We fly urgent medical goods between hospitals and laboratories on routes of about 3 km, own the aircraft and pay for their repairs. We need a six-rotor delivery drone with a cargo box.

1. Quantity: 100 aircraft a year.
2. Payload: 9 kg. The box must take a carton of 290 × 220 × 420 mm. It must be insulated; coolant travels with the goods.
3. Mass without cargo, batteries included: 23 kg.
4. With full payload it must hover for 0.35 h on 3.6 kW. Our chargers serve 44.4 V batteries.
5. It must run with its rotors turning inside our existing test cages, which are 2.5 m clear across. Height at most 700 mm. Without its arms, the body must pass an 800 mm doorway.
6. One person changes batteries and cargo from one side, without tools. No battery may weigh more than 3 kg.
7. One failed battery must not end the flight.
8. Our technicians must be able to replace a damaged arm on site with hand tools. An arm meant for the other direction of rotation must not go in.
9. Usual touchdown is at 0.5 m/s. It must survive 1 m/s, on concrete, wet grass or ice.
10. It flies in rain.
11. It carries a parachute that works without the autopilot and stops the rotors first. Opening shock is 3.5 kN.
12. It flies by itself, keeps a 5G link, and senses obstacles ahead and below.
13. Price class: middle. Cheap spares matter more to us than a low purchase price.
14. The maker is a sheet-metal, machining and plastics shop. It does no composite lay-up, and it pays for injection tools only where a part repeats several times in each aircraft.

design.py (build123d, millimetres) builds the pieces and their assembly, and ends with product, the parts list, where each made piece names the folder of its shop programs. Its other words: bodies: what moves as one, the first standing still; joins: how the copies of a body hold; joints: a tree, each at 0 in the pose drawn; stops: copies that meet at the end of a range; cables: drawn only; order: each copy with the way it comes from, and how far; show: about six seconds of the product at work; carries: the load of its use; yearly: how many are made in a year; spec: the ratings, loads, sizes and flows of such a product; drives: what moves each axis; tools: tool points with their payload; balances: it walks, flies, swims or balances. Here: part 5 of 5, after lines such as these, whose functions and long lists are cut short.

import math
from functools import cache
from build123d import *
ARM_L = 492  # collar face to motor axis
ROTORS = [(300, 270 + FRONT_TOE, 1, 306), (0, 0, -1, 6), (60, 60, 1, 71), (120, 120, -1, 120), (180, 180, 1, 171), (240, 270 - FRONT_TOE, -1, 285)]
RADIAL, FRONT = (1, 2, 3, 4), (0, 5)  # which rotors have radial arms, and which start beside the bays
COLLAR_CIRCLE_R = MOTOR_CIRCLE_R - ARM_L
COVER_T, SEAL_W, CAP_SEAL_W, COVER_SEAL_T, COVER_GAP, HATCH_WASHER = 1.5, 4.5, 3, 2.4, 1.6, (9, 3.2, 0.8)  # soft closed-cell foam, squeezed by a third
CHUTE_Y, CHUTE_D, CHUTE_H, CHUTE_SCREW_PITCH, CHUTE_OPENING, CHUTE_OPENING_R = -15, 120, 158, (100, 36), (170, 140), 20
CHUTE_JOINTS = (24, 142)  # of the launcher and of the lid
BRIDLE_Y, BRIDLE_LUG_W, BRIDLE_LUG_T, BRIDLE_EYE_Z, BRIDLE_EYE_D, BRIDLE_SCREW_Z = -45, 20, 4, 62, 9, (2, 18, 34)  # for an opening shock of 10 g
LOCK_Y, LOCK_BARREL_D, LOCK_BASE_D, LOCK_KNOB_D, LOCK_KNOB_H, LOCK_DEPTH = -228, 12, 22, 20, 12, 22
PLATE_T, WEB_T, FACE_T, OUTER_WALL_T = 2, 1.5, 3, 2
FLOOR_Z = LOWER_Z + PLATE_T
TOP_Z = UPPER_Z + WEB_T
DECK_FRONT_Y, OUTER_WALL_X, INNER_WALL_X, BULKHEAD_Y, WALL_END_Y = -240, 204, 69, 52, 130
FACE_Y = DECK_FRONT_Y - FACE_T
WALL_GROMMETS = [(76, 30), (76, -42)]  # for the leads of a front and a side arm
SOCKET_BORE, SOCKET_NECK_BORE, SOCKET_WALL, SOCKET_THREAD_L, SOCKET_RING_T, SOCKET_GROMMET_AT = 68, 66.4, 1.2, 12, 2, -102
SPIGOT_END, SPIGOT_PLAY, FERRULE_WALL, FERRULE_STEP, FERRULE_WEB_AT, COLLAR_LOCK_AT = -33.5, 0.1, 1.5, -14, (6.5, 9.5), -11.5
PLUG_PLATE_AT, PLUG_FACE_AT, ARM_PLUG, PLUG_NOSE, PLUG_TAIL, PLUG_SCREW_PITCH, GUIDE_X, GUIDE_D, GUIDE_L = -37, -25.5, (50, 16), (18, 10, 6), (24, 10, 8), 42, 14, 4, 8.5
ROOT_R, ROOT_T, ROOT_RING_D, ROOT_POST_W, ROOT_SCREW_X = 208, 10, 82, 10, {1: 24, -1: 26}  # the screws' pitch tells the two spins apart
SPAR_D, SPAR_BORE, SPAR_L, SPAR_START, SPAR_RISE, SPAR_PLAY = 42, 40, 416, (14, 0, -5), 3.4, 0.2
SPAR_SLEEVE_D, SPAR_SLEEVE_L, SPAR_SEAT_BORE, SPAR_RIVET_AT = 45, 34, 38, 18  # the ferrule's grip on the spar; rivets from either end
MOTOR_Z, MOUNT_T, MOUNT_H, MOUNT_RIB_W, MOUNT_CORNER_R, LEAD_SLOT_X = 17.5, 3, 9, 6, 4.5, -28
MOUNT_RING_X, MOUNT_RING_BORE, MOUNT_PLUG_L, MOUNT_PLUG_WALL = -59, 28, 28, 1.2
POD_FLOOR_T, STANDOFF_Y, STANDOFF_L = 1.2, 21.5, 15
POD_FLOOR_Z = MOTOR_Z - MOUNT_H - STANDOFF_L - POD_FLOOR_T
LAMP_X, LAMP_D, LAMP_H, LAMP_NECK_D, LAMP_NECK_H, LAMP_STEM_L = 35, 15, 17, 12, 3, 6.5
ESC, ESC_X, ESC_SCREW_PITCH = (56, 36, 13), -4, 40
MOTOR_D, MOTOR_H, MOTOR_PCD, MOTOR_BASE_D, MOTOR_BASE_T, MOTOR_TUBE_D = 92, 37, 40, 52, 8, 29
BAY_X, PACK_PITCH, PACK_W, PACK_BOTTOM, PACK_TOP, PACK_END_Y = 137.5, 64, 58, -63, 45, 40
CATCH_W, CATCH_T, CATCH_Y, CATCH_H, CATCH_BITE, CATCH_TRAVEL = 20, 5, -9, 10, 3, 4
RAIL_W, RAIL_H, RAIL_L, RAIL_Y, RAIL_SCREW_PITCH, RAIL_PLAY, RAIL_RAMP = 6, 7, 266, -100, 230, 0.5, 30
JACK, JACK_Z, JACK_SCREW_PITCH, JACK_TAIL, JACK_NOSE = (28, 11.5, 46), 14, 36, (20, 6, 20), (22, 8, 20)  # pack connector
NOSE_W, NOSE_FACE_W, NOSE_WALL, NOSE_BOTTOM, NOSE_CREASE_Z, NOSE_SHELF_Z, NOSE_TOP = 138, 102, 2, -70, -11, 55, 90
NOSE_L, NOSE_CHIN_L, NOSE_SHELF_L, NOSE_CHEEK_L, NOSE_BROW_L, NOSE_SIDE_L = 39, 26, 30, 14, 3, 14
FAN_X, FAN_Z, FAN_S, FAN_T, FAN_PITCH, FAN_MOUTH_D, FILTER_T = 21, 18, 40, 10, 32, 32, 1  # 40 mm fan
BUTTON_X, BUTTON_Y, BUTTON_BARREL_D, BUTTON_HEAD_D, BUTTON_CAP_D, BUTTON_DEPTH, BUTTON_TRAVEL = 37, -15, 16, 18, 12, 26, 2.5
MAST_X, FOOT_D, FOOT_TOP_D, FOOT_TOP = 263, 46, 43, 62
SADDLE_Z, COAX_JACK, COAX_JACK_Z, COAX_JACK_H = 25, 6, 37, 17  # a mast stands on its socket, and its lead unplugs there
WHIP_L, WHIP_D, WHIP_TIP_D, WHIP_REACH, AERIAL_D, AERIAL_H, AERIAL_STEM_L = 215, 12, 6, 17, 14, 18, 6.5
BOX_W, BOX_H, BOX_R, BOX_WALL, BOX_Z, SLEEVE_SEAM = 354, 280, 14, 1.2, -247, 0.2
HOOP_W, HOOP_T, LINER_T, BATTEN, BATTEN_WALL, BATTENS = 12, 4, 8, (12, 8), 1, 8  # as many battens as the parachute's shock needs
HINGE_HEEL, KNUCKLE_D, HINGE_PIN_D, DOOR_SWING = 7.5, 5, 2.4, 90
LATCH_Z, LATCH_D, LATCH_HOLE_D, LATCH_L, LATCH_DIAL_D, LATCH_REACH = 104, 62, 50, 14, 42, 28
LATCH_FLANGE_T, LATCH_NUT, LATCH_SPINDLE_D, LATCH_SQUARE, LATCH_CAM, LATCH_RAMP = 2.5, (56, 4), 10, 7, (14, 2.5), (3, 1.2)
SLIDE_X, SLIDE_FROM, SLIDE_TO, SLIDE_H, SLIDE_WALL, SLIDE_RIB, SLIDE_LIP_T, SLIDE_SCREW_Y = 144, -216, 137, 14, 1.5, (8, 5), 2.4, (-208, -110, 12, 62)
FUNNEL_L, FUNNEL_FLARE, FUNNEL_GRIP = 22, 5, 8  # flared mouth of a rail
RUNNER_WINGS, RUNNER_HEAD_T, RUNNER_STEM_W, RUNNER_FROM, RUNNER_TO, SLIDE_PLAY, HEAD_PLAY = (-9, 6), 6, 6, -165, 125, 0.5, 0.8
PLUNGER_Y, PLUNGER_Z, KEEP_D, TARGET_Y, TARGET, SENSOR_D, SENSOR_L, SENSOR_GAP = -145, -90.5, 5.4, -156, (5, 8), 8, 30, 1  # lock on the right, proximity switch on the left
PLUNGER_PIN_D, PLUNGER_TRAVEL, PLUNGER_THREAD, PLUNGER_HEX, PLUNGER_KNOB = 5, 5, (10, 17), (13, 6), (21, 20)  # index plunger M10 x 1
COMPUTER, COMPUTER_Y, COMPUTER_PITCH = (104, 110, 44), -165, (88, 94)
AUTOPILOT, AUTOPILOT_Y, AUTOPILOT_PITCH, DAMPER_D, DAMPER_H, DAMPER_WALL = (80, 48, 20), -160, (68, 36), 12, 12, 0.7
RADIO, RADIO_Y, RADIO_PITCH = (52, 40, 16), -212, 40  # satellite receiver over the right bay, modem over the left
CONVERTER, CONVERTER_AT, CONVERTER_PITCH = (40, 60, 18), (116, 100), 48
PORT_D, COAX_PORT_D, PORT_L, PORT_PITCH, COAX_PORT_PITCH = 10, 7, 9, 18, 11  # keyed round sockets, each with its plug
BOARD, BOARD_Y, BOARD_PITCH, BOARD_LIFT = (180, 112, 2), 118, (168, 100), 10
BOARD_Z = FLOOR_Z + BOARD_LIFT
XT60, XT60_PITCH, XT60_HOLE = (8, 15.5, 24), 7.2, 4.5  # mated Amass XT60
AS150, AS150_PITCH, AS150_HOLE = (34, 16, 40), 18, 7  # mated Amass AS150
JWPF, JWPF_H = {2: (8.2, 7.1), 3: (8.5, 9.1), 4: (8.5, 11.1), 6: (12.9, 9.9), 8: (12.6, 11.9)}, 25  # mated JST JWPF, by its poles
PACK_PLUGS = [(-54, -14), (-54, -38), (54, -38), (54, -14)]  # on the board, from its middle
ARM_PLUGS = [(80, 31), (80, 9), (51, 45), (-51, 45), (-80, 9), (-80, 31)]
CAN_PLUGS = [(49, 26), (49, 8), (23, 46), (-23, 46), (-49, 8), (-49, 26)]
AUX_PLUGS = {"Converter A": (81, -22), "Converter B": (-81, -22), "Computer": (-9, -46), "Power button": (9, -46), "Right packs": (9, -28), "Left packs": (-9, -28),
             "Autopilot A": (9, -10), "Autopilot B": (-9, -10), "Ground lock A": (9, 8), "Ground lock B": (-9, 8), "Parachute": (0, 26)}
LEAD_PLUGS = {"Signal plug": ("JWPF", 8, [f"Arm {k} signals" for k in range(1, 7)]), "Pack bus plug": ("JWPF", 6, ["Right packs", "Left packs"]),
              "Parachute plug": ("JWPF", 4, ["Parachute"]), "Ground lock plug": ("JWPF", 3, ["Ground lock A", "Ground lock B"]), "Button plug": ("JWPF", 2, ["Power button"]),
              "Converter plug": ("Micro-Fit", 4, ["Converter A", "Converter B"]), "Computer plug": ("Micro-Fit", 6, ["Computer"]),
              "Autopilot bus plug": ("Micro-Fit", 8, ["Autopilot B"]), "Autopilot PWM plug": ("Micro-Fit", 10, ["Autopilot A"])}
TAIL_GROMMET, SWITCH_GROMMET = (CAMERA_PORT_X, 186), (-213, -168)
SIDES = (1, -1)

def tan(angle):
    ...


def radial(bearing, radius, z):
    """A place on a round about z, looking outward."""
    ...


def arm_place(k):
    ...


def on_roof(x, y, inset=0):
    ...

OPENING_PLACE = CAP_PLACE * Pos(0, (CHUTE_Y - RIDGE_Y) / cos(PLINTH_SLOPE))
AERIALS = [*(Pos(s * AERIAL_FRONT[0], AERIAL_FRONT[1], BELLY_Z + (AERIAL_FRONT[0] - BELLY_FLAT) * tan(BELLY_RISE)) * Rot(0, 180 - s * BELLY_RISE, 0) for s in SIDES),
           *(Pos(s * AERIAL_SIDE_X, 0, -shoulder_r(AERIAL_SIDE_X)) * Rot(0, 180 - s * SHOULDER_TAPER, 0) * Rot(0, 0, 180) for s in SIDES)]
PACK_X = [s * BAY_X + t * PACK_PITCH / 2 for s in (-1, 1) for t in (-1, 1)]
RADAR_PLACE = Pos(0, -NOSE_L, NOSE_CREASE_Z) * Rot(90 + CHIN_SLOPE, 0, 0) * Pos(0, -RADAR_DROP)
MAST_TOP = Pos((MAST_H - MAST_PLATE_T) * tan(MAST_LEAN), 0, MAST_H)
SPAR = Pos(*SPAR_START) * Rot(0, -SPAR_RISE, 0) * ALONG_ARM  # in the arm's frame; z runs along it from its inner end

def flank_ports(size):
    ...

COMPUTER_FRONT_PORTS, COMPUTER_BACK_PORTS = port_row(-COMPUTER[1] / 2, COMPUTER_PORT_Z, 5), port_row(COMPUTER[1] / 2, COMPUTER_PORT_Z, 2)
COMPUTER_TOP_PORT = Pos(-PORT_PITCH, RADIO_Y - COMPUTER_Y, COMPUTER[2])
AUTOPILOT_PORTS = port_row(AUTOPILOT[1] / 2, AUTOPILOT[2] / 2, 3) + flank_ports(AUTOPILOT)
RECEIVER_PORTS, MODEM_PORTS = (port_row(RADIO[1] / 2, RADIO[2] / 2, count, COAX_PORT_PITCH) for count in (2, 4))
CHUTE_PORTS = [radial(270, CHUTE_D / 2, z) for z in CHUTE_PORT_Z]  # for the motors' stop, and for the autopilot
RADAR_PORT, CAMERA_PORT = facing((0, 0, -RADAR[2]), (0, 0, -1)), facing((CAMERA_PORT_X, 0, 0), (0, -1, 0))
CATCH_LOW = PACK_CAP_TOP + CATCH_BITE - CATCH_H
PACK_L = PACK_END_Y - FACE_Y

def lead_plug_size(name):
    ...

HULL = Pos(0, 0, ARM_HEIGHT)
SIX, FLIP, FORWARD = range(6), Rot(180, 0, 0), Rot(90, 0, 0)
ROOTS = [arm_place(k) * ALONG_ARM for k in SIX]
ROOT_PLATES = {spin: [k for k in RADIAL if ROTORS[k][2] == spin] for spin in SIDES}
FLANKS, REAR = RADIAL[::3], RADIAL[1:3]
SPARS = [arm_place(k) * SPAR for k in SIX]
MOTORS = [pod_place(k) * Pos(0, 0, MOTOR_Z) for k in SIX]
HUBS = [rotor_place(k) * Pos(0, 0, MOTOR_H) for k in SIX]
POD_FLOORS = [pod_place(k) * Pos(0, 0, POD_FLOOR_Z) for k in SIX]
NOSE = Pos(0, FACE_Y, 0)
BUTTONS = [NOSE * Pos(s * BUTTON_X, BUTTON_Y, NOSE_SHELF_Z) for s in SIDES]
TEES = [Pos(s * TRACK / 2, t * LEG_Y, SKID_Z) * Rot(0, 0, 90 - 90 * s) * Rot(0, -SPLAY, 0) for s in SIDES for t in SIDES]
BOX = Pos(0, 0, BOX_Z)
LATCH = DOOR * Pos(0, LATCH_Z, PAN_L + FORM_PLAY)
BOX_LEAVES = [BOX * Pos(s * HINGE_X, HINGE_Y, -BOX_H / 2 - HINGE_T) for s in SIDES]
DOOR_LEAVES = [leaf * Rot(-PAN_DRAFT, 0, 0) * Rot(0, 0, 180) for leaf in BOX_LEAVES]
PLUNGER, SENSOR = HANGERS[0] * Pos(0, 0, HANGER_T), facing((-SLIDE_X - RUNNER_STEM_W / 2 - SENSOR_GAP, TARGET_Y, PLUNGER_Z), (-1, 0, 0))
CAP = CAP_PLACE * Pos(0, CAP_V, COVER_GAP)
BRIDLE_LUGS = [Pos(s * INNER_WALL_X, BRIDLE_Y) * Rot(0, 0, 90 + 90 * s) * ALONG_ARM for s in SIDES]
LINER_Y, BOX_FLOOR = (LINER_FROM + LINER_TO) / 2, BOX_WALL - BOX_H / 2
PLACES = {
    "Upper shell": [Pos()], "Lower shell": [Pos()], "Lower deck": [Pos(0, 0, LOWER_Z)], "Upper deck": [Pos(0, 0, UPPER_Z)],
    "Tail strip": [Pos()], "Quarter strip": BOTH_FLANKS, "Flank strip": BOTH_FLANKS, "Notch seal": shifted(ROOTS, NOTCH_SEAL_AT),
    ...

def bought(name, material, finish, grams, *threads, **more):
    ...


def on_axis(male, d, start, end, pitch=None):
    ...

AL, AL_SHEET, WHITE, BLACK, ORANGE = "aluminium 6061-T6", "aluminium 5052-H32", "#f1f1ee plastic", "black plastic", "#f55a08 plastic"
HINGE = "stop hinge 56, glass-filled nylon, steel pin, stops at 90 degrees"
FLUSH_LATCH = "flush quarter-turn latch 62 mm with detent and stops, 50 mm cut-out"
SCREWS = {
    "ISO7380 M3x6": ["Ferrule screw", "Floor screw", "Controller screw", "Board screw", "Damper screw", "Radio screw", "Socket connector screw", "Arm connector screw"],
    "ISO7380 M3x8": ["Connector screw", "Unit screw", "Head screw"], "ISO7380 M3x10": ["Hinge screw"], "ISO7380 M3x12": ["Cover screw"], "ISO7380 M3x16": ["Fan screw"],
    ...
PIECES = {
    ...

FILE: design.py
    "Box switch": bought("inductive proximity switch M8 x 1, 12 V, senses at 3 mm", "stainless steel 304", "stainless steel", 10, on_axis(True, SENSOR_D, 0, SENSOR_L)),
    "Box leaf": bought(HINGE, "PA6-GF30", ORANGE, 7), "Door leaf": bought(HINGE, "PA6-GF30", ORANGE, 5),
    "Latch body": bought(FLUSH_LATCH, "PA6-GF30", "#d9dbdf plastic", 20, on_axis(True, LATCH_HOLE_D, 0, -LATCH_L, 1.5)),
    "Latch handle": bought(FLUSH_LATCH, "aluminium", "aluminium", 38), "Latch cam": bought(FLUSH_LATCH, "stainless steel 304", "stainless steel", 6),
    "Latch nut": bought("ring nut M50 x 1.5", "PA6-GF30", BLACK, 3, on_axis(False, LATCH_HOLE_D, 0, LATCH_NUT[1], 1.5)),
    **{name: {"bought": size} for size, names in SCREWS.items() for name in names},
}


# ---- Order of assembly ----
X, Y, Z = (1, 0, 0), (0, 1, 0), (0, 0, 1)
MINUS_Y, MINUS_Z = (0, -1, 0), (0, 0, -1)


def one(name, k=0):
    return f"{name}-{k + 1}"


def every(*names):
    return [one(name, k) for name in names for k in range(len(PLACES[name]))]


def share(name, k, parts):
    """Which of that piece's copies belong to the k-th of so many like sub-assemblies."""
    count = len(PLACES[name]) // parts
    return range(k * count, (k + 1) * count)


def point(place, *at):
    return [round(v, 3) for v in (HULL * place * Pos(*at)).position]


def heading(place, way=Z):
    return [round(v, 5) for v in (place * Pos(*way)).position - place.position]


def put(name, way=Z, picks=None, travel=40, parts=()):
    """Copies that come from that side of their own frame, with the other parts of their unit; those that come the same way share a step."""
    steps = {}
    for k in range(len(PLACES[name])) if picks is None else picks:
        side = heading(PLACES[name][k], way)
        step = steps.setdefault(tuple(side), {"put": [], "from": side, "travel": travel})
        step["put"] += [one(name, k), *(one(part, j) for part in parts for j in share(part, k, len(PLACES[name])))]
    return list(steps.values())


def group(name, steps, side, travel):
    return [{"group": name, "steps": steps}, {"put": [f"@{name}"], "from": list(side), "travel": travel}]


def seat_of(k):
    """Name and number of the plate or block that holds arm k's socket."""
    if k in FRONT:
        return ("Front block", "Left front block")[FRONT.index(k)], 0
    return "Root plate" if ROTORS[k][2] > 0 else "Clockwise root plate", ROOT_PLATES[ROTORS[k][2]].index(k)


def socket_of(k):
    return ("Short socket", FRONT.index(k)) if k in FRONT else ("Long socket", RADIAL.index(k))


def root_steps(k):
    (tube, j), (seat, i) = socket_of(k), seat_of(k)
    plate = [*put("Plug plate", Z, [k]), *put("Socket connector", Z, [k]), *put("Socket connector screw", Z, share("Socket connector screw", k, 6))]
    steps = [*put(tube, Z, [j]), {"put": [one("Notch seal", k)], "in_place": "opened"}, *group(f"plugs {k + 1}", plate, heading(ROOTS[k]), 60), *put(seat, MINUS_Z, [i])]
    if k in FRONT:
        return [*steps, *put("Front key", Z, share("Front key", j, 2), 15)]
    steps += [*put("Socket pin", Z, share("Socket pin", j, 4), 15), *put("Key", Z, share("Key", j, 4), 15)]
    if k in REAR:
        return [*steps, {"put": [one("Quarter web", REAR.index(k))], "from": heading(ROOTS[k], MINUS_Z), "travel": 30}]
    side = FLANKS.index(k)
    saddle = [*put("Mast saddle", Z, [side]), *put("Mast insert", Z, share("Mast insert", side, 2)), *put("Coax jack", Z, [side])]
    return [*steps, *put("Socket grommet", Z, [side], 15), *group(f"saddle {side + 1}", saddle, Z, 30)]


def arm_steps(k):
    def mine(name, way=Z, travel=40, parts=()):
        return put(name, way, share(name, k, 6), travel, parts)

    floor = [*mine("Pod floor"), *mine("Motor controller"), *mine("Controller screw"), *mine("Lamp holder", MINUS_Z, parts=["Lamp lens"]), *mine("Lamp nut")]
    plate = [*mine("Arm plate"), *mine("Arm connector"), *mine("Arm connector screw")]
    return [*mine("Ferrule"), *mine("O-ring", MINUS_Z), *mine("Collar", Z, 70), *mine("Spar"), {"put": [one("Motor mount", k)], "from": heading(SPARS[k]), "travel": 40},
            *mine("Spar rivet", travel=15), *group(f"arm plate {k + 1}", plate, heading(ROOTS[k], MINUS_Z), 40),
            *mine("Left arm half", Y, 80), *mine("Right arm half", MINUS_Y, 80), *mine("Ferrule screw"),
            *mine("Motor base", Z, 60, ["Stator", "Winding", "Bell", "Magnet ring", "Bearing outer ring", "Bearing inner ring"]), *mine("Motor screw"), *mine("Pod standoff"),
            *group(f"pod floor {k + 1}", floor, heading(POD_FLOORS[k], MINUS_Z), 40), *mine("Floor screw")]

def order():
    rails = [*put("Box rail"), *put("Rail funnel", MINUS_Y), *put("Stop buffer", Y)]
    steps = [*put("Lower shell"), *put("Aerial base"), *put("Aerial nut"), *put("Grommet"), *put("Lower deck", Z, travel=120),
             *({"put": [strip], "from": list(Z), "travel": 20} for strip in every("Tail strip", "Quarter strip", "Flank strip")),
             *put("Leg bracket", MINUS_Z, travel=140), *put("Bracket screw"), *group("box rails", rails, MINUS_Z, 30), *put("Box rail screw"), *put("Stop screw"),
             *put("Plunger block", MINUS_Y), *put("Switch block", MINUS_Y), *put("Hanger screw"), *put("Plunger body", parts=["Plunger pin"]), *put("Box switch"), *put("Rail nut", travel=25),
             *group("camera", [*put("Camera bracket"), *put("Clinch nut"), *put("Camera", Y), *put("Camera screw")], MINUS_Z, 60), *put("Tail screw"),
             *put("Pack rail", Z, range(4), 100), *put("Rail screw", Z, share("Rail screw", 0, 2)), *put("Board standoff", travel=100), *put("Board screw", Z, share("Board screw", 0, 2)),
             *group("power board", [*put("Power board"), *put("Pack plug"), *put("Power plug"), {"put": every(*LEAD_PLUGS), "from": list(Z), "travel": 40}], Z, 100),
             *put("Board screw", Z, share("Board screw", 1, 2)), *put("Computer", travel=100), *put("Converter", travel=100), *put("Unit screw"), *put("Parachute", travel=100), *put("Parachute screw")]
    for k in RADIAL:
        steps += group(f"root {k + 1}", root_steps(k), Z, 180)
    walls = [*put("Rear bulkhead"), *put("Pack connector", MINUS_Y), *put("Connector screw")]
    for j, k in enumerate(FRONT):
        inner = [*put("Inner wall", Z, [j]), *put("Bridle lug", Z, [j]), *put("Lug screw", Z, share("Lug screw", j, 2))]
        outer = [*root_steps(k), {"put": [one("Outer wall", j)], "from": [-SIDES[j], 0, 0], "travel": 30}, *put("Block screw", Z, share("Block screw", j, 2)),
                 *put("Wall grommet", Z, share("Wall grommet", j, 2), 15)]
        walls += [*group(f"inner wall {j + 1}", inner, MINUS_Y, 20), *group(f"side {j + 1}", outer, (SIDES[j], 0, 0), 30)]
    steps += group("walls", walls, Z, 180)
    deck = [*put("Upper deck"), *put("Pack rail", Z, range(4, 8)), *put("Rail screw", Z, share("Rail screw", 1, 2)), *put("Front post"), *put("Roof post"), *put("Rear post"), *put("Post screw"),
            *put("Satellite receiver"), *put("Modem"), *put("Radio screw"), *group("autopilot", [*put("Autopilot"), *put("Damper", MINUS_Z)], Z, 30), *put("Damper screw")]
    nose = [*put("Nose"), *put("Radar", MINUS_Z), *put("Fan mesh", MINUS_Z), *put("Fan frame", MINUS_Z, parts=["Fan rotor"]), *put("Fan screw"), *put("Fan nut", travel=8),
            {"put": every("Button nut"), "from": Y, "travel": 30}, *put("Power button body", parts=["Power button"]), *put("Start button body", parts=["Start button"])]
    roof = [*put("Upper shell"), *put("Rivet nut"), *put("Ground lock switch", parts=["Ground lock knob"]), *put("Ground lock nut")]
    steps += [*put("Root screw", Z, share("Root screw", 0, 2)), *group("upper deck", deck, Z, 80), *put("Root screw", Z, share("Root screw", 1, 2)), *put("Stay screw"), *put("Upright screw"),
              *put("Front bulkhead"), *group("roof", roof, Z, 120), *put("Roof screw"), *group("nose", nose, MINUS_Y, 60),
              *put("Right surround", MINUS_Y), *put("Left surround", MINUS_Y), *put("Bay frame"), *put("Frame screw"),
              *put("Mast foot"), *put("Mast"), *put("Mast screw", travel=90), *put("Satellite head"),
              *({"put": [one("Head screw", k)], "path": [[0, 0, -12], [0, 2 * place.position.Y, 0]]} for k, place in enumerate(PLACES["Head screw"])),
              *put("Leg"), *put("Leg bolt"), *put("Leg nut", travel=15)]
    for j in range(2):
        tees = share("Tee", j, 2)
        skid = [*put("Skid", Z, [j]), *put("Tee", [0, SIDES[j], 0], tees[:1], 200), *put("Tee", [0, -SIDES[j], 0], tees[1:], 200),
                *put("Black buffer", MINUS_Z, [j]), *put("Red buffer", MINUS_Z, [j])]
        steps += group(f"skid {j + 1}", skid, heading(TEES[tees[0]], MINUS_Z), 60)
    steps += [*put("Tee screw"), *put("Tee nut", travel=15)]
    for k in SIX:
        steps += group(f"arm {k + 1}", arm_steps(k), heading(ROOTS[k]), 60)
    steps += put("Collar screw", travel=10)
    door = [*put("Box door"), *put("Latch body", parts=["Latch handle"]), *put("Latch nut"), *put("End liner", MINUS_Z, [0])]
    box = [*put("Box sleeve"), *put("Box runner"), *put("Switch target", MINUS_Z), {"put": every("Runner strip"), "from": MINUS_Z, "travel": 40}, *put("Runner screw"),
           *put("Box hoop", Z, [0]), *put("Box leaf", MINUS_Z, parts=["Door leaf"]),
           *put("Hinge screw", Z, share("Hinge screw", 0, 2)), *put("Hinge nut", Z, share("Hinge nut", 0, 2), 15), *put("Door seal"),
           *group("door", door, heading(DOOR_LEAVES[0], Y), 60), *put("Hinge screw", Z, share("Hinge screw", 1, 2)),
           {"put": every("Hinge nut")[4:], "path": [heading(DOOR_LEAVES[0], (0, 0, 2 * HOOP_W)), [0, 600, 0]]}, *put("Latch cam", MINUS_Z, travel=600),
           *put("Batten"), *put("Floor liner"), *put("Side liner"), *put("Roof liner", MINUS_Z), *put("Box hoop", MINUS_Z, [1]),
           *group("box back", [*put("Box back"), *put("End liner", MINUS_Z, [1])], Y, 40)]
    cap = [*put("Parachute cap"), *put("Cap snap", MINUS_Z)]
    return [*steps, *put("Hatch seal"), *put("Cap seal"), *put("Cover washer"), *put("Hatch"), *put("Cover screw"), *group("cap", cap, heading(CAP), 30),
            *put("Whip", Y, travel=15, parts=["Whip plug"]), *put("Anticlockwise propeller"), *put("Clockwise propeller"), *put("Propeller clamp"), *put("Propeller screw"),
            *put("Pack", MINUS_Y, travel=PACK_L + 40), {"put": every("Pack catch"), "path": [[0, 0, -CATCH_TRAVEL], [0, -40, 0]]},
            {"group": "box", "steps": box}, {"put": ["@box"], "from": list(MINUS_Y), "travel": 600, "aside": {"Plunger pin-1": [PLUNGER_TRAVEL, 0, 0]}}]


def joined(first, second, how, picks=None):
    """Each copy of the first piece to its copy of the second."""
    count, other = len(PLACES[first]), len(PLACES[second])
    return [[one(first, k), one(second, picks[k] if picks else k * other // count), how] for k in range(count)]


WALLS, ARM_HALVES = ("Outer wall", "Inner wall", "Rear bulkhead", "Front bulkhead", "Quarter web"), ("Left arm half", "Right arm half")
JOINS = [*joined("Lower shell", "Lower deck", "glue"), *(join for strip in ("Tail strip", "Quarter strip", "Flank strip") for join in joined(strip, "Lower shell", "glue")),
         *(join for wall in WALLS for deck in ("Lower deck", "Upper deck") for join in joined(wall, deck, "glue")), *joined("Quarter web", "Outer wall", "glue"),
         *([one("Quarter web", j), one(*seat_of(k)), "glue"] for j, k in enumerate(REAR)), *([one("Outer wall", j), one(*seat_of(k)), "glue"] for j, k in enumerate(FRONT)),
         *([one(*socket_of(k)), copy, "glue"] for k in SIX for copy in (one(*seat_of(k)), one("Plug plate", k), one("Notch seal", k))), *joined("Key", "Long socket", "press"),
         *([one(pin, n), one(*seat_of(k)), "press"] for pin, arms in (("Socket pin", RADIAL), ("Front key", FRONT)) for j, k in enumerate(arms) for n in share(pin, j, len(arms))),
         *joined("Bridle lug", "Inner wall", "glue"), *joined("Arm plate", "Ferrule", "glue"), *joined("Spar", "Ferrule", "glue"), *joined("Motor mount", "Spar", "glue"),
         *joined("Spar rivet", "Spar", "crimp"),
         *([one("Spar rivet", n), one(end, k), "crimp"] for k in SIX for n, end in zip(share("Spar rivet", k, 6), 2 * ["Ferrule"] + 2 * ["Motor mount"])),
         *joined(*ARM_HALVES, "glue"), *(join for part in ("Ferrule", "Spar") for half in ARM_HALVES for join in joined(part, half, "glue")),
         *joined("Hatch seal", "Upper shell", "glue"), *joined("Cap seal", "Upper shell", "glue"), *joined("Cap snap", "Parachute cap", "glue"), *joined("Cap snap", "Upper shell", "snap"),
         *joined("Rivet nut", "Upper shell", "crimp"), *joined("Switch target", "Box runner", "press", [1]), *joined("Rail funnel", "Box rail", "glue"), *joined("Leg", "Leg bracket", "glue"),
         *joined("Mast saddle", "Long socket", "glue", [socket_of(k)[1] for k in FLANKS]), *joined("Coax jack", "Mast saddle", "glue"),
         *joined("Mast foot", "Upper shell", "glue"), *joined("Mast insert", "Mast saddle", "press"), *joined("Radar", "Nose", "glue"),  # the knurled inserts are set with heat
         *joined("Lamp lens", "Lamp holder", "glue"), *joined("Lamp nut", "Lamp holder", "glue"),  # the lens is potted on; the thin nut has thread locker, as the pod vibrates
         *(join for plug in ("Pack plug", "Power plug", *LEAD_PLUGS) for join in joined(plug, "Power board", "solder")), *joined("Clinch nut", "Camera bracket", "press"),
         *joined("Tee", "Skid", "glue"), *joined("Tee", "Leg", "clamp"), *joined("Black buffer", "Skid", "press"), *joined("Red buffer", "Skid", "press"),
         *(join for part in ("Box hoop", "Side liner", "Roof liner", "Floor liner", "Batten") for join in joined(part, "Box sleeve", "glue")),
         *joined("Box back", "Box hoop", "glue", [1]), *joined("Door seal", "Box hoop", "glue"), ["End liner-1", "Box door-1", "glue"], ["End liner-2", "Box back-1", "glue"]]


# ---- Motion ----
def rotor_body(k):
    propeller = one("Anticlockwise propeller" if ROTORS[k][2] > 0 else "Clockwise propeller", k // 2)
    return [propeller, *(one(name, j) for name in ("Bell", "Magnet ring", "Bearing inner ring", "Propeller clamp", "Propeller screw") for j in share(name, k, 6))]


def joint(name, kind, on, place, way, travel=None, **more):
    return {"name": name, "type": kind, "on": on, "moves": name, "at": point(place, 0, 0, 0), "axis": heading(place, way), **({"range": [0, travel]} if travel else {}), **more}


FASTENED = {part: [one(name, j) for name in ("Hinge screw", "Hinge nut") for j in share(name, k, 2)] for k, part in enumerate(("box", "door"))}
BODIES = {
    "frame": ["Lower deck-1"], **{f"rotor {k + 1}": rotor_body(k) for k in SIX},
    **{f"pack {k + 1}": [one("Pack", k)] for k in range(4)}, **{f"catch {k + 1}": [one("Pack catch", k)] for k in range(4)},
    "box": [*every("Box sleeve", "Box back", "Box hoop", "Door seal", "Side liner", "Roof liner", "Floor liner", "Batten", "Box runner", "Runner strip", "Runner screw", "Switch target", "Box leaf"),
            "End liner-2", *FASTENED["box"]],
    "door": [*every("Box door", "Door leaf", "Latch body", "Latch nut"), "End liner-1", *FASTENED["door"]], "latch": ["Latch handle-1", "Latch cam-1"], "plunger": ["Plunger pin-1"],
    "ground lock": ["Ground lock knob-1"], "power button": ["Power button-1"], "start button": ["Start button-1"],
}
JOINTS = [
    *(joint(f"rotor {k + 1}", "hinge", "frame", HUBS[k], (0, 0, ROTORS[k][2])) for k in SIX),
    *(joint(f"pack {k + 1}", "slide", "frame", PLACES["Pack"][k] * Pos(0, PACK_L / 2, FLOOR_Z + RAIL_H), MINUS_Y, PACK_L + 30, comes_out=True, after={f"catch {k + 1}": CATCH_TRAVEL}) for k in range(4)),
    *(joint(f"catch {k + 1}", "slide", f"pack {k + 1}", PLACES["Pack"][k] * Pos(0, CATCH_Y, CATCH_LOW), MINUS_Z, CATCH_TRAVEL, holds_by=[one("Pack catch", k), one("Pack", k)]) for k in range(4)),
    joint("plunger", "slide", "frame", PLUNGER, Z, PLUNGER_TRAVEL),
    joint("box", "slide", "frame", Pos(0, 0, PLUNGER_Z), MINUS_Y, RUNNER_TO - SLIDE_FROM + FUNNEL_L, comes_out=True, after={"plunger": PLUNGER_TRAVEL}),
    joint("door", "hinge", "box", BOX_LEAVES[0], X, DOOR_SWING, after={"latch": 90}, holds_by="hand"),
    joint("latch", "hinge", "door", LATCH, Z, 90, holds_by=["Latch handle-1", "Latch body-1"]),
    joint("ground lock", "hinge", "frame", on_roof(0, LOCK_Y), Z, 90, holds_by=["Ground lock knob-1", "Ground lock switch-1"]),
    *(joint(name, "slide", "frame", place, MINUS_Z, BUTTON_TRAVEL) for name, place in zip(("power button", "start button"), BUTTONS)),
]


def spin(turns):
    return {f"rotor {k + 1}": 360 * turns for k in SIX}


# ---- Cables ----
PACK_LEAD_D, POWER_D, PHASE_D, SIGNAL_D, THIN_D, COAX_D, BRIDLE_D = 6.5, 4.5, 3, 4, 2.5, 1.4, 4  # 8 AWG, 12 AWG, 14 AWG, up to eight cores, two to four cores, miniature coax, aramid
RED, DARK, GREY = "red rubber", "black rubber", "grey rubber"
BOARD_FACE = BOARD_Z + BOARD[2]
PACK_PLUG_TOP, PLUG_TOP, SIGNAL_TOP = (BOARD_FACE + height for height in (AS150[2], XT60[2], JWPF_H))
HEADER_TOP = {header: BOARD_FACE + lead_plug_size(name)[2] for name, (_, _, headers) in LEAD_PLUGS.items() for header in headers}
JACK_Y, JACK_POLE_Z, JACK_SIGNAL = BULKHEAD_Y + JACK_TAIL[1], 5, (7, 6)
ESC_END, ESC_Z = ARM_L + ESC_X - ESC[0] / 2, POD_FLOOR_Z + POD_FLOOR_T + 10
POLE_Y, BUNDLE = 7, {1: (2.4, -1.4), -1: (-2.4, -1.4), 0: (0, 2.4)}  # an arm's plus, minus and signal lead: abreast at its connector, and in their sleeve
LANE_Z, CROSS_Z = TOP_Z + 3, TOP_Z + RADIO[2] / 2  # along and across the upper deck
SIDE_LANE, PAST_CHUTE, SPINE_Z = 226, (INNER_WALL_X + CHUTE_D / 2) / 2, (-16, -22)  # between wall and shell, and between wall and parachute
COMPUTER_AT, AUTOPILOT_AT, CHUTE_AT = (PLACES[name][0] for name in ("Computer", "Autopilot", "Parachute"))


def cable(d, finish, corners):
    """Straight runs between the corners, which are rounded to a little over three diameters."""
    corners = [Vector(corner) for corner in corners]
    ways = [(b - a).normalized() for a, b in zip(corners, corners[1:])]
    through = [(corners[0], ways[0])]
    for corner, before, after in zip(corners[1:], ways, ways[1:]):
        setback = 3.2 * d * tan(before.get_angle(after) / 2)
        through += [(corner - before * setback, before), (corner + after * setback, after)]
    through.append((corners[-1], ways[-1]))
    through = [stop for stop, following in zip(through, through[1:]) if (following[0] - stop[0]).dot(stop[1]) > 0.3] + through[-1:]
    return {"d": d, "finish": finish, "through": [["frame", point(Pos(at), 0, 0, 0), [round(v, 4) for v in way]] for at, way in through]}


def within(place, corners):
    return [tuple((place * Pos(*corner)).position) for corner in corners]


def sided(side, corners):
    return [(side * x, y, z) for x, y, z in corners]


def beside(corners, aside):
    """The corners of a lead that keeps its place in a bundle; aside is that place on the first run."""
    corners = [Vector(corner) for corner in corners]
    ways = [(b - a).normalized() for a, b in zip(corners, corners[1:])]
    lead = [corners[0] + aside]
    for corner, before, after in zip(corners[1:], ways, [*ways[1:], ways[-1]]):
        mitre = aside - before * (aside.dot(before + after) / before.dot(before + after))
        aside = mitre - after * mitre.dot(after)
        lead.append(corner + mitre)
    return [tuple(corner) for corner in lead]


def from_port(port, run=15):
    """A lead's first corners, straight out of its plug."""
    return within(port, [(0, 0, PORT_L), (0, 0, PORT_L + run)])


def from_board(name, z):
    """A lead's first corners, up from its plug."""
    x, y = AUX_PLUGS[name]
    return [(x, y + BOARD_Y, HEADER_TOP[name]), (x, y + BOARD_Y, z)]


def arm_lead(lane):
    return (POWER_D, RED if lane > 0 else DARK) if lane else (SIGNAL_D, GREY)


def arm_cable(k, lane):
    """From the controller, through the mount and the spar, to the arm's connector."""
    y = lane * POLE_Y * ROTORS[k][2]
    start = (1.2 * y, ESC_Z) if lane else (0, ESC_Z - 5)  # beside the phase leads, or under them
    pod = [(ESC_END, *start), (ESC_END - 14, *start), *within(SPAR, [(y, -4, SPAR_L + 2), (y, 0, SPAR_L - 2 * MOUNT_PLUG_L), (y, 0, SPAR_SLEEVE_L)])]
    return cable(*arm_lead(lane), within(arm_place(k), [*pod, (0, y, 0), (FERRULE_STEP - PLATE_T + PLUG_TAIL[2], y, 0)]))


def root_cable(k, lane):
    """From a socket's connector to the power board. The left arms' leads mirror the right ones'."""
    side, k = (1, k) if k < 3 else (-1, 5 - k)
    root, spin, tail = arm_place(k), ROTORS[k][2], PLUG_PLATE_AT + PLATE_T - PLUG_TAIL[2]
    x, y = (ARM_PLUGS if lane else CAN_PLUGS)[k]
    y, (high_y, high_z), (low_y, low_z) = y + BOARD_Y + lane * XT60_PITCH / 2, *WALL_GROMMETS
    if k in FRONT:
        trunk = [*within(root, [(tail - 40, 0, 0)]), (SIDE_LANE, -70, high_z + 8), (SIDE_LANE, -30, high_z + 12), (SIDE_LANE, 30, high_z + 12), (SIDE_LANE, high_y, high_z),
                 (185, high_y, high_z), (150, 125, high_z), (118, ARM_PLUGS[k][1] + BOARD_Y, -2)]
    elif k in FLANKS:
        trunk = [*within(root, [(SOCKET_GROMMET_AT + 7, 0, 0), (SOCKET_GROMMET_AT - 4.5, 0, low_z - 12)]), (SIDE_LANE, low_y, low_z), (182, low_y, low_z), (150, 122, -22),
                 (118, ARM_PLUGS[k][1] + BOARD_Y, -10)]
    else:
        trunk = within(root, [(-(COLLAR_CIRCLE_R - ROOT_R) - 19, 0, 0)])
    aside = Vector(heading(root, (0, spin * BUNDLE[lane][0], BUNDLE[lane][1])))
    trunk = beside([*within(root, [(tail - 24, 0, 0)]), *trunk], aside)
    z = trunk[-1][2] + (0 if lane else 2 * POLE_Y)
    if k in FLANKS and not lane:  # round the power leads
        trunk.append((ARM_PLUGS[k][0], y - 12, trunk[-1][2]))
    ends = within(root, [(tail - run, lane * spin * POLE_Y, 0) for run in (0, 6)])
    return cable(*arm_lead(lane), sided(side, [*ends, *trunk, (x, y, z), (x, y, PLUG_TOP if lane else SIGNAL_TOP)]))


def pod_cables(k):
    lead_z, turn_x, lamp_x = MOTOR_Z + 5.5, ESC_END - 3.3 * PHASE_D, ARM_L + LAMP_X
    phases = [[(ESC_END, y, ESC_Z), (turn_x, y, ESC_Z), (turn_x, y, lead_z), (ARM_L - MOTOR_BASE_D / 2, y, lead_z)] for y in (-4, 0, 4)]
    lamp = [(lamp_x, 0, POD_FLOOR_Z + LAMP_STEM_L), (lamp_x, 0, ESC_Z + 1.5), (ESC_END + ESC[0], 0, ESC_Z + 1.5)]
    return [*(cable(PHASE_D, DARK, within(arm_place(k), phase)) for phase in phases), cable(2, GREY, within(arm_place(k), lamp))]


def pack_cable(k, pole):
    """Plus lies above at the connector, and inboard at the board."""
    side, x, y, z = math.copysign(1, PACK_X[k]), abs(PACK_PLUGS[k][0]) - pole * AS150_PITCH / 2, PACK_PLUGS[k][1] + BOARD_Y, JACK_Z + pole * JACK_POLE_Z
    return cable(PACK_LEAD_D, RED if pole > 0 else DARK, sided(side, [(abs(PACK_X[k]), JACK_Y, z), (abs(PACK_X[k]), y, z), (x, y, z), (x, y, PACK_PLUG_TOP)]))


def past_parachute(side, z):
    return sided(side, [(PAST_CHUTE, CHUTE_Y + 30, z), (PAST_CHUTE, CHUTE_Y - 45, z)])


def side_cables(side):
    j, inner, outer, (signal_x, signal_z) = SIDES.index(side), BAY_X - PACK_PITCH / 2, BAY_X + PACK_PITCH / 2, JACK_SIGNAL
    converter, packs = from_board("Converter A", SPINE_Z[0]), from_board("Right packs", JACK_Z - signal_z)
    fan = (FAN_X, FACE_Y - NOSE_L + NOSE_WALL + FILTER_T + FAN_T, FAN_Z)
    lock = within(Pos(LOCK_BARREL_D / 4, 0) * on_roof(0, LOCK_Y), [(0, 0, -LOCK_DEPTH - run) for run in (17, 0)])
    runs = [(SIGNAL_D, [*converter, (CONVERTER_AT[0], *converter[1][1:]), (CONVERTER_AT[0], converter[1][1], FLOOR_Z + CONVERTER[2])]),
            (SIGNAL_D, [*packs, (inner + signal_x, packs[1][1] + 2, JACK_Z - signal_z), (inner + signal_x, JACK_Y, JACK_Z - signal_z)]),
            (SIGNAL_D, [(x, y, JACK_Z + signal_z) for x, y in ((inner + signal_x, JACK_Y), (inner + signal_x, JACK_Y + 14), (outer - signal_x, JACK_Y + 14), (outer - signal_x, JACK_Y))]),
            (SIGNAL_D, [*from_board("Autopilot A", LANE_Z), (76, 45, LANE_Z), (76, -75, LANE_Z), *from_port(AUTOPILOT_AT * AUTOPILOT_PORTS[2], 22)[::-1]]),
            (THIN_D, [*from_board("Ground lock A", LANE_Z), (83, 52, LANE_Z), (83, lock[0][1], LANE_Z), *lock]),
            (THIN_D, [fan, (FAN_X, fan[1] + 9, FAN_Z), *from_port(COMPUTER_AT * COMPUTER_FRONT_PORTS[3], 14)[::-1]])]
    eye = (INNER_WALL_X - BRIDLE_LUG_T / 2, BRIDLE_Y, BRIDLE_EYE_Z + (BRIDLE_EYE_D - BRIDLE_D) / 2)
    bridle = [*within(CHUTE_AT * radial(15, CHUTE_D / 2, CHUTE_JOINTS[1]), [(0, 0, 0), (0, 0, 28)]), (eye[0] + 20, *eye[1:]), eye]
    mast = [tuple(Vector(MAST_X, 0, FOOT_TOP) + MAST_TOP.position), (MAST_X, 0, FOOT_TOP), (MAST_X, 0, COAX_JACK_Z + COAX_JACK_H)]
    head = [(MAST_X, -COAX_JACK / 2, COAX_JACK_Z + 2), (MAST_X, -23, 32.5), (MAST_X - 4, -29, 27), (SIDE_LANE + 7, -29, 27), (SIDE_LANE + 3, -50, CROSS_Z + 2), (190, -70, CROSS_Z + 2)]
    stem_front, stem_side = (within(AERIALS[k], [(0, y, -AERIAL_STEM_L - COAX_D / 2)])[0] for k, y in ((0, 0), (2, 0)))
    front = [stem_front, (stem_front[0] - 6, -190, stem_front[2]), (214, -184, -45), (214, -184, CROSS_Z), (195, -170, CROSS_Z - 2)]
    flank = [(stem_side[0] - 3, 0, stem_side[2]), (284, -6, -37.5), (270, -25, -30), (248, -35, -18), (SIDE_LANE, -44, 0), (213, -56, 10), (213, -56, CROSS_Z)]
    coax = [(head, "Satellite receiver", RECEIVER_PORTS[1 - j], -150, CROSS_Z + 2), (front, "Modem", MODEM_PORTS[3 * (1 - j)], -170, CROSS_Z), (flank, "Modem", MODEM_PORTS[2 - j], -163, CROSS_Z)]
    leads = [cable(d, GREY, sided(side, run)) for d, run in runs] + [cable(BRIDLE_D, "#d8b930 fabric", sided(side, bridle)), cable(COAX_D, DARK, sided(side, mast))]
    for run, unit, port, y, z in coax:
        end, turn = from_port(PLACES[unit][0] * port, 6)
        leads.append(cable(COAX_D, DARK, [*sided(side, run), *([(side * 180, y, z)] if run is not front else []), (end[0], y, z), *([turn] if run is head else []), end]))
    return leads


def single_cables():
    high, low = SPINE_Z
    power, start = (within(button, [(0, 0, -BUTTON_DEPTH), (0, 0, -BUTTON_DEPTH - 20)]) for button in BUTTONS)
    camera, under = from_port(PLACES["Camera"][0] * CAMERA_PORT), PLUNGER_Z + 2
    front, back = ([from_port(COMPUTER_AT * port, 14)[::-1] for port in ports] for ports in (COMPUTER_FRONT_PORTS, COMPUTER_BACK_PORTS))
    pilot = [from_port(AUTOPILOT_AT * port)[::-1] for port in AUTOPILOT_PORTS]
    stop, trigger = (from_port(CHUTE_AT * port, run) for port, run in zip(CHUTE_PORTS, (13, 20)))
    modem, sensor = from_port(COMPUTER_AT * COMPUTER_TOP_PORT, CROSS_Z - FLOOR_Z - COMPUTER[2] - PORT_L), within(SENSOR, [(0, 0, SENSOR_L), (0, 0, SENSOR_L + 14)])
    runs = [(SIGNAL_D, [*from_board("Computer", high), (-30, 58, high), *past_parachute(-1, low), *back[0]]),
            (SIGNAL_D, [*camera, (*camera[1][:2], under), (*TAIL_GROMMET, under), (*TAIL_GROMMET, 30), (-28, 62, 30), *past_parachute(-1, high), (-20, -88, high + 5), *back[1]]),
            (THIN_D, [*from_board("Power button", high), (30, 58, high), *past_parachute(1, high), (50, -200, high), *power[::-1]]),
            (THIN_D, [*from_board("Parachute", low), (25, 135, low), (25, 64, low), *past_parachute(1, low), (40, stop[1][1], low), *stop[::-1]]),
            (THIN_D, [*start, (*start[1][:2], front[0][0][2]), front[0][1]]), (SIGNAL_D, [*from_port(NOSE * RADAR_PLACE * RADAR_PORT, 5), *from_port(COMPUTER_AT * COMPUTER_FRONT_PORTS[2], 7)[::-1]]),
            (THIN_D, [*sensor, (*SWITCH_GROMMET, under), (*SWITCH_GROMMET, 0), (SWITCH_GROMMET[0], -178, CROSS_Z + 6), (-150, AUTOPILOT_Y, CROSS_Z + 8), *pilot[4]]),
            (THIN_D, [*trigger, (*trigger[1][:2], pilot[1][1][2]), pilot[1][1]]),
            (SIGNAL_D, [*from_port(PLACES["Satellite receiver"][0] * flank_ports(RADIO)[1], 22), *pilot[3]]),
            (SIGNAL_D, [from_port(PLACES["Modem"][0] * flank_ports(RADIO)[0])[0], *modem[::-1]])]
    tether = [*within(CHUTE_AT, [(-30, 0, CHUTE_H), (-20, 0, CHUTE_H + 4), (20, 0, CHUTE_H + 5)]), *within(OPENING_PLACE, [(30, 0, COVER_GAP)])]  # the cap flies with the canopy
    return [*(cable(d, GREY, run) for d, run in runs), cable(COAX_D, "#d8b930 fabric", tether)]

# Electrics
# Main rail: four packs in parallel, 44.4 V (36 to 50.4), 94 A in hover at 35.6 kg and 330 A for seconds, 83 A a pack. Each pack has its own protection, thermistor and
#   pre-charge, and its switch conducts both ways, so that braking rotors charge the cells; it closes only within 1 V of the rail. An 8 AWG pair runs from its 120 A
#   connector to a 150 A plug and a 100 A fuse on the power board. Once a pack is lost, the autopilot holds the others to 100 A each; two carry a landing.
# On and off: the power button pulls the packs' wake line low; the packs' own boards, which their cells feed, read it and work the switches.
# 12 V rails: two 5 A converters, each fused at its input. Rail A feeds the autopilot's first input and enable line A, and nothing else. Rail B feeds the autopilot's
#   second input, enable line B and, behind a 3 A fuse, the computer.
# Motors: each has its controller in the pod (60 A, 80 A peak, for the motor's 55 A) and three phase leads. A 12 AWG pair feeds it from a 60 A fuse and an XT60 on the board,
#   through the 80 A connector at the arm's root. A seven-core lead brings the motors' CAN bus (250 kbit/s), that motor's own PWM line as the back-up, and both enable lines.
#   The controller senses the rotor by its back voltage, brakes it, and feeds the lamp.
# Stop: a controller runs while either enable line is high, and each arm has its own resistors, so that no single open or short stops another motor. The ground lock on
#   the roof opens both lines. So does a relay on the board, fed from the main rail: the parachute's trigger, which runs on its own cell, closes a contact
#   each side of its coil before it fires.
# Autopilot (two leads from the board: both rails, both CAN buses, six PWM lines): satellite receiver with its two heads, box switch, parachute trigger.
# Computer (12 V and the second CAN bus, on which the packs report): modem with its four whips, camera, radar, two fans, start button.
# Plugs on the board: the leads of the 12 V rails end in Micro-Fit plugs (converters 4 poles, computer 6, autopilot 8 and 10), the others in JWPF (power button 2,
#   ground lock 3, parachute 4, packs 6, arms 8). Headers that take the same plug have the same pins.
#   The Micro-Fit plugs are filled with dielectric grease, and the soldered board is coated.
# Between the decks the leads wear braided sleeving and are tied to the windows' ribs; sleeves and ties are left out
CABLES = [*(pack_cable(k, pole) for k in range(4) for pole in SIDES), *(run(k, lane) for k in SIX for lane in BUNDLE for run in (arm_cable, root_cable)),
          *(lead for k in SIX for lead in pod_cables(k)), *(lead for side in SIDES for lead in side_cables(side)), *single_cables()]


FULL_THRUST = 143  # N of one rotor, 2.5 times its share in hover; in flight the aircraft's inertia takes it, and no support
OPENING_SHOCK = 3500  # N in the parachute's bridle: 10 g
product = {
    "name": "Six-rotor delivery drone with cargo box",
    "yearly": 100,
    "pieces": PIECES,
    "bodies": BODIES,
    "joins": JOINS,
    "joints": JOINTS,
    "stops": [{"joint": "door", "at": DOOR_SWING, "between": ["Door leaf-1", "Box leaf-1"]}, {"joint": "box", "at": 0, "between": ["Box runner-1", "Stop buffer-1"]},
              *({"joint": f"pack {k + 1}", "at": 0, "between": [one("Pack", k), "Front bulkhead-1"]} for k in range(4))],
    "drives": [{"joint": f"rotor {k + 1}", "by": [one("Stator", k), one("Magnet ring", k)], "rated": 2.5, "peak": 5, "speed": 4200 * 6, "brake": False} for k in SIX],
    "tools": [{"on": "Box sleeve-1", "at": point(BOX, 0, 0, BOX_FLOOR + BOX_H / 3), "payload_kg": 9}],
    "balances": True,
    "carries": [{"on": every("Batten"), "newtons": 88}],
    "cables": CABLES,
    "order": order(),
    "show": [{"move": {"latch": 90}, "seconds": 0.4}, {"move": {"door": DOOR_SWING}, "seconds": 0.8}, {"move": {"door": 0}, "seconds": 0.8}, {"move": {"latch": 0}, "seconds": 0.4},
             {"move": {"ground lock": 90}, "seconds": 0.3}, {"move": spin(1), "seconds": 1}, {"move": spin(7), "seconds": 2.5, "steady": True}],
    # The packs put the loaded centre of mass 31 mm ahead of the rotors' centre, so the front pair lifts 6% more than the mean.
    "spec": {"grams": 23000, "volts": 44.4, "watts": 3600, "run_hours": 0.35,
             "loads": [{"on": "Bridle lug-1", "newtons": OPENING_SHOCK / 2, "way": list(Z), "at": point(BRIDLE_LUGS[0], 0, BRIDLE_EYE_Z + BRIDLE_EYE_D / 2, BRIDLE_LUG_T / 2)},
                       *({"on": one("Motor mount", k), "newtons": FULL_THRUST, "way": heading(HUBS[k]), "at": point(MOTORS[k], 0, MOTOR_PCD / 2, 0)} for k in (FRONT[0], FLANKS[0], REAR[0]))]},
}
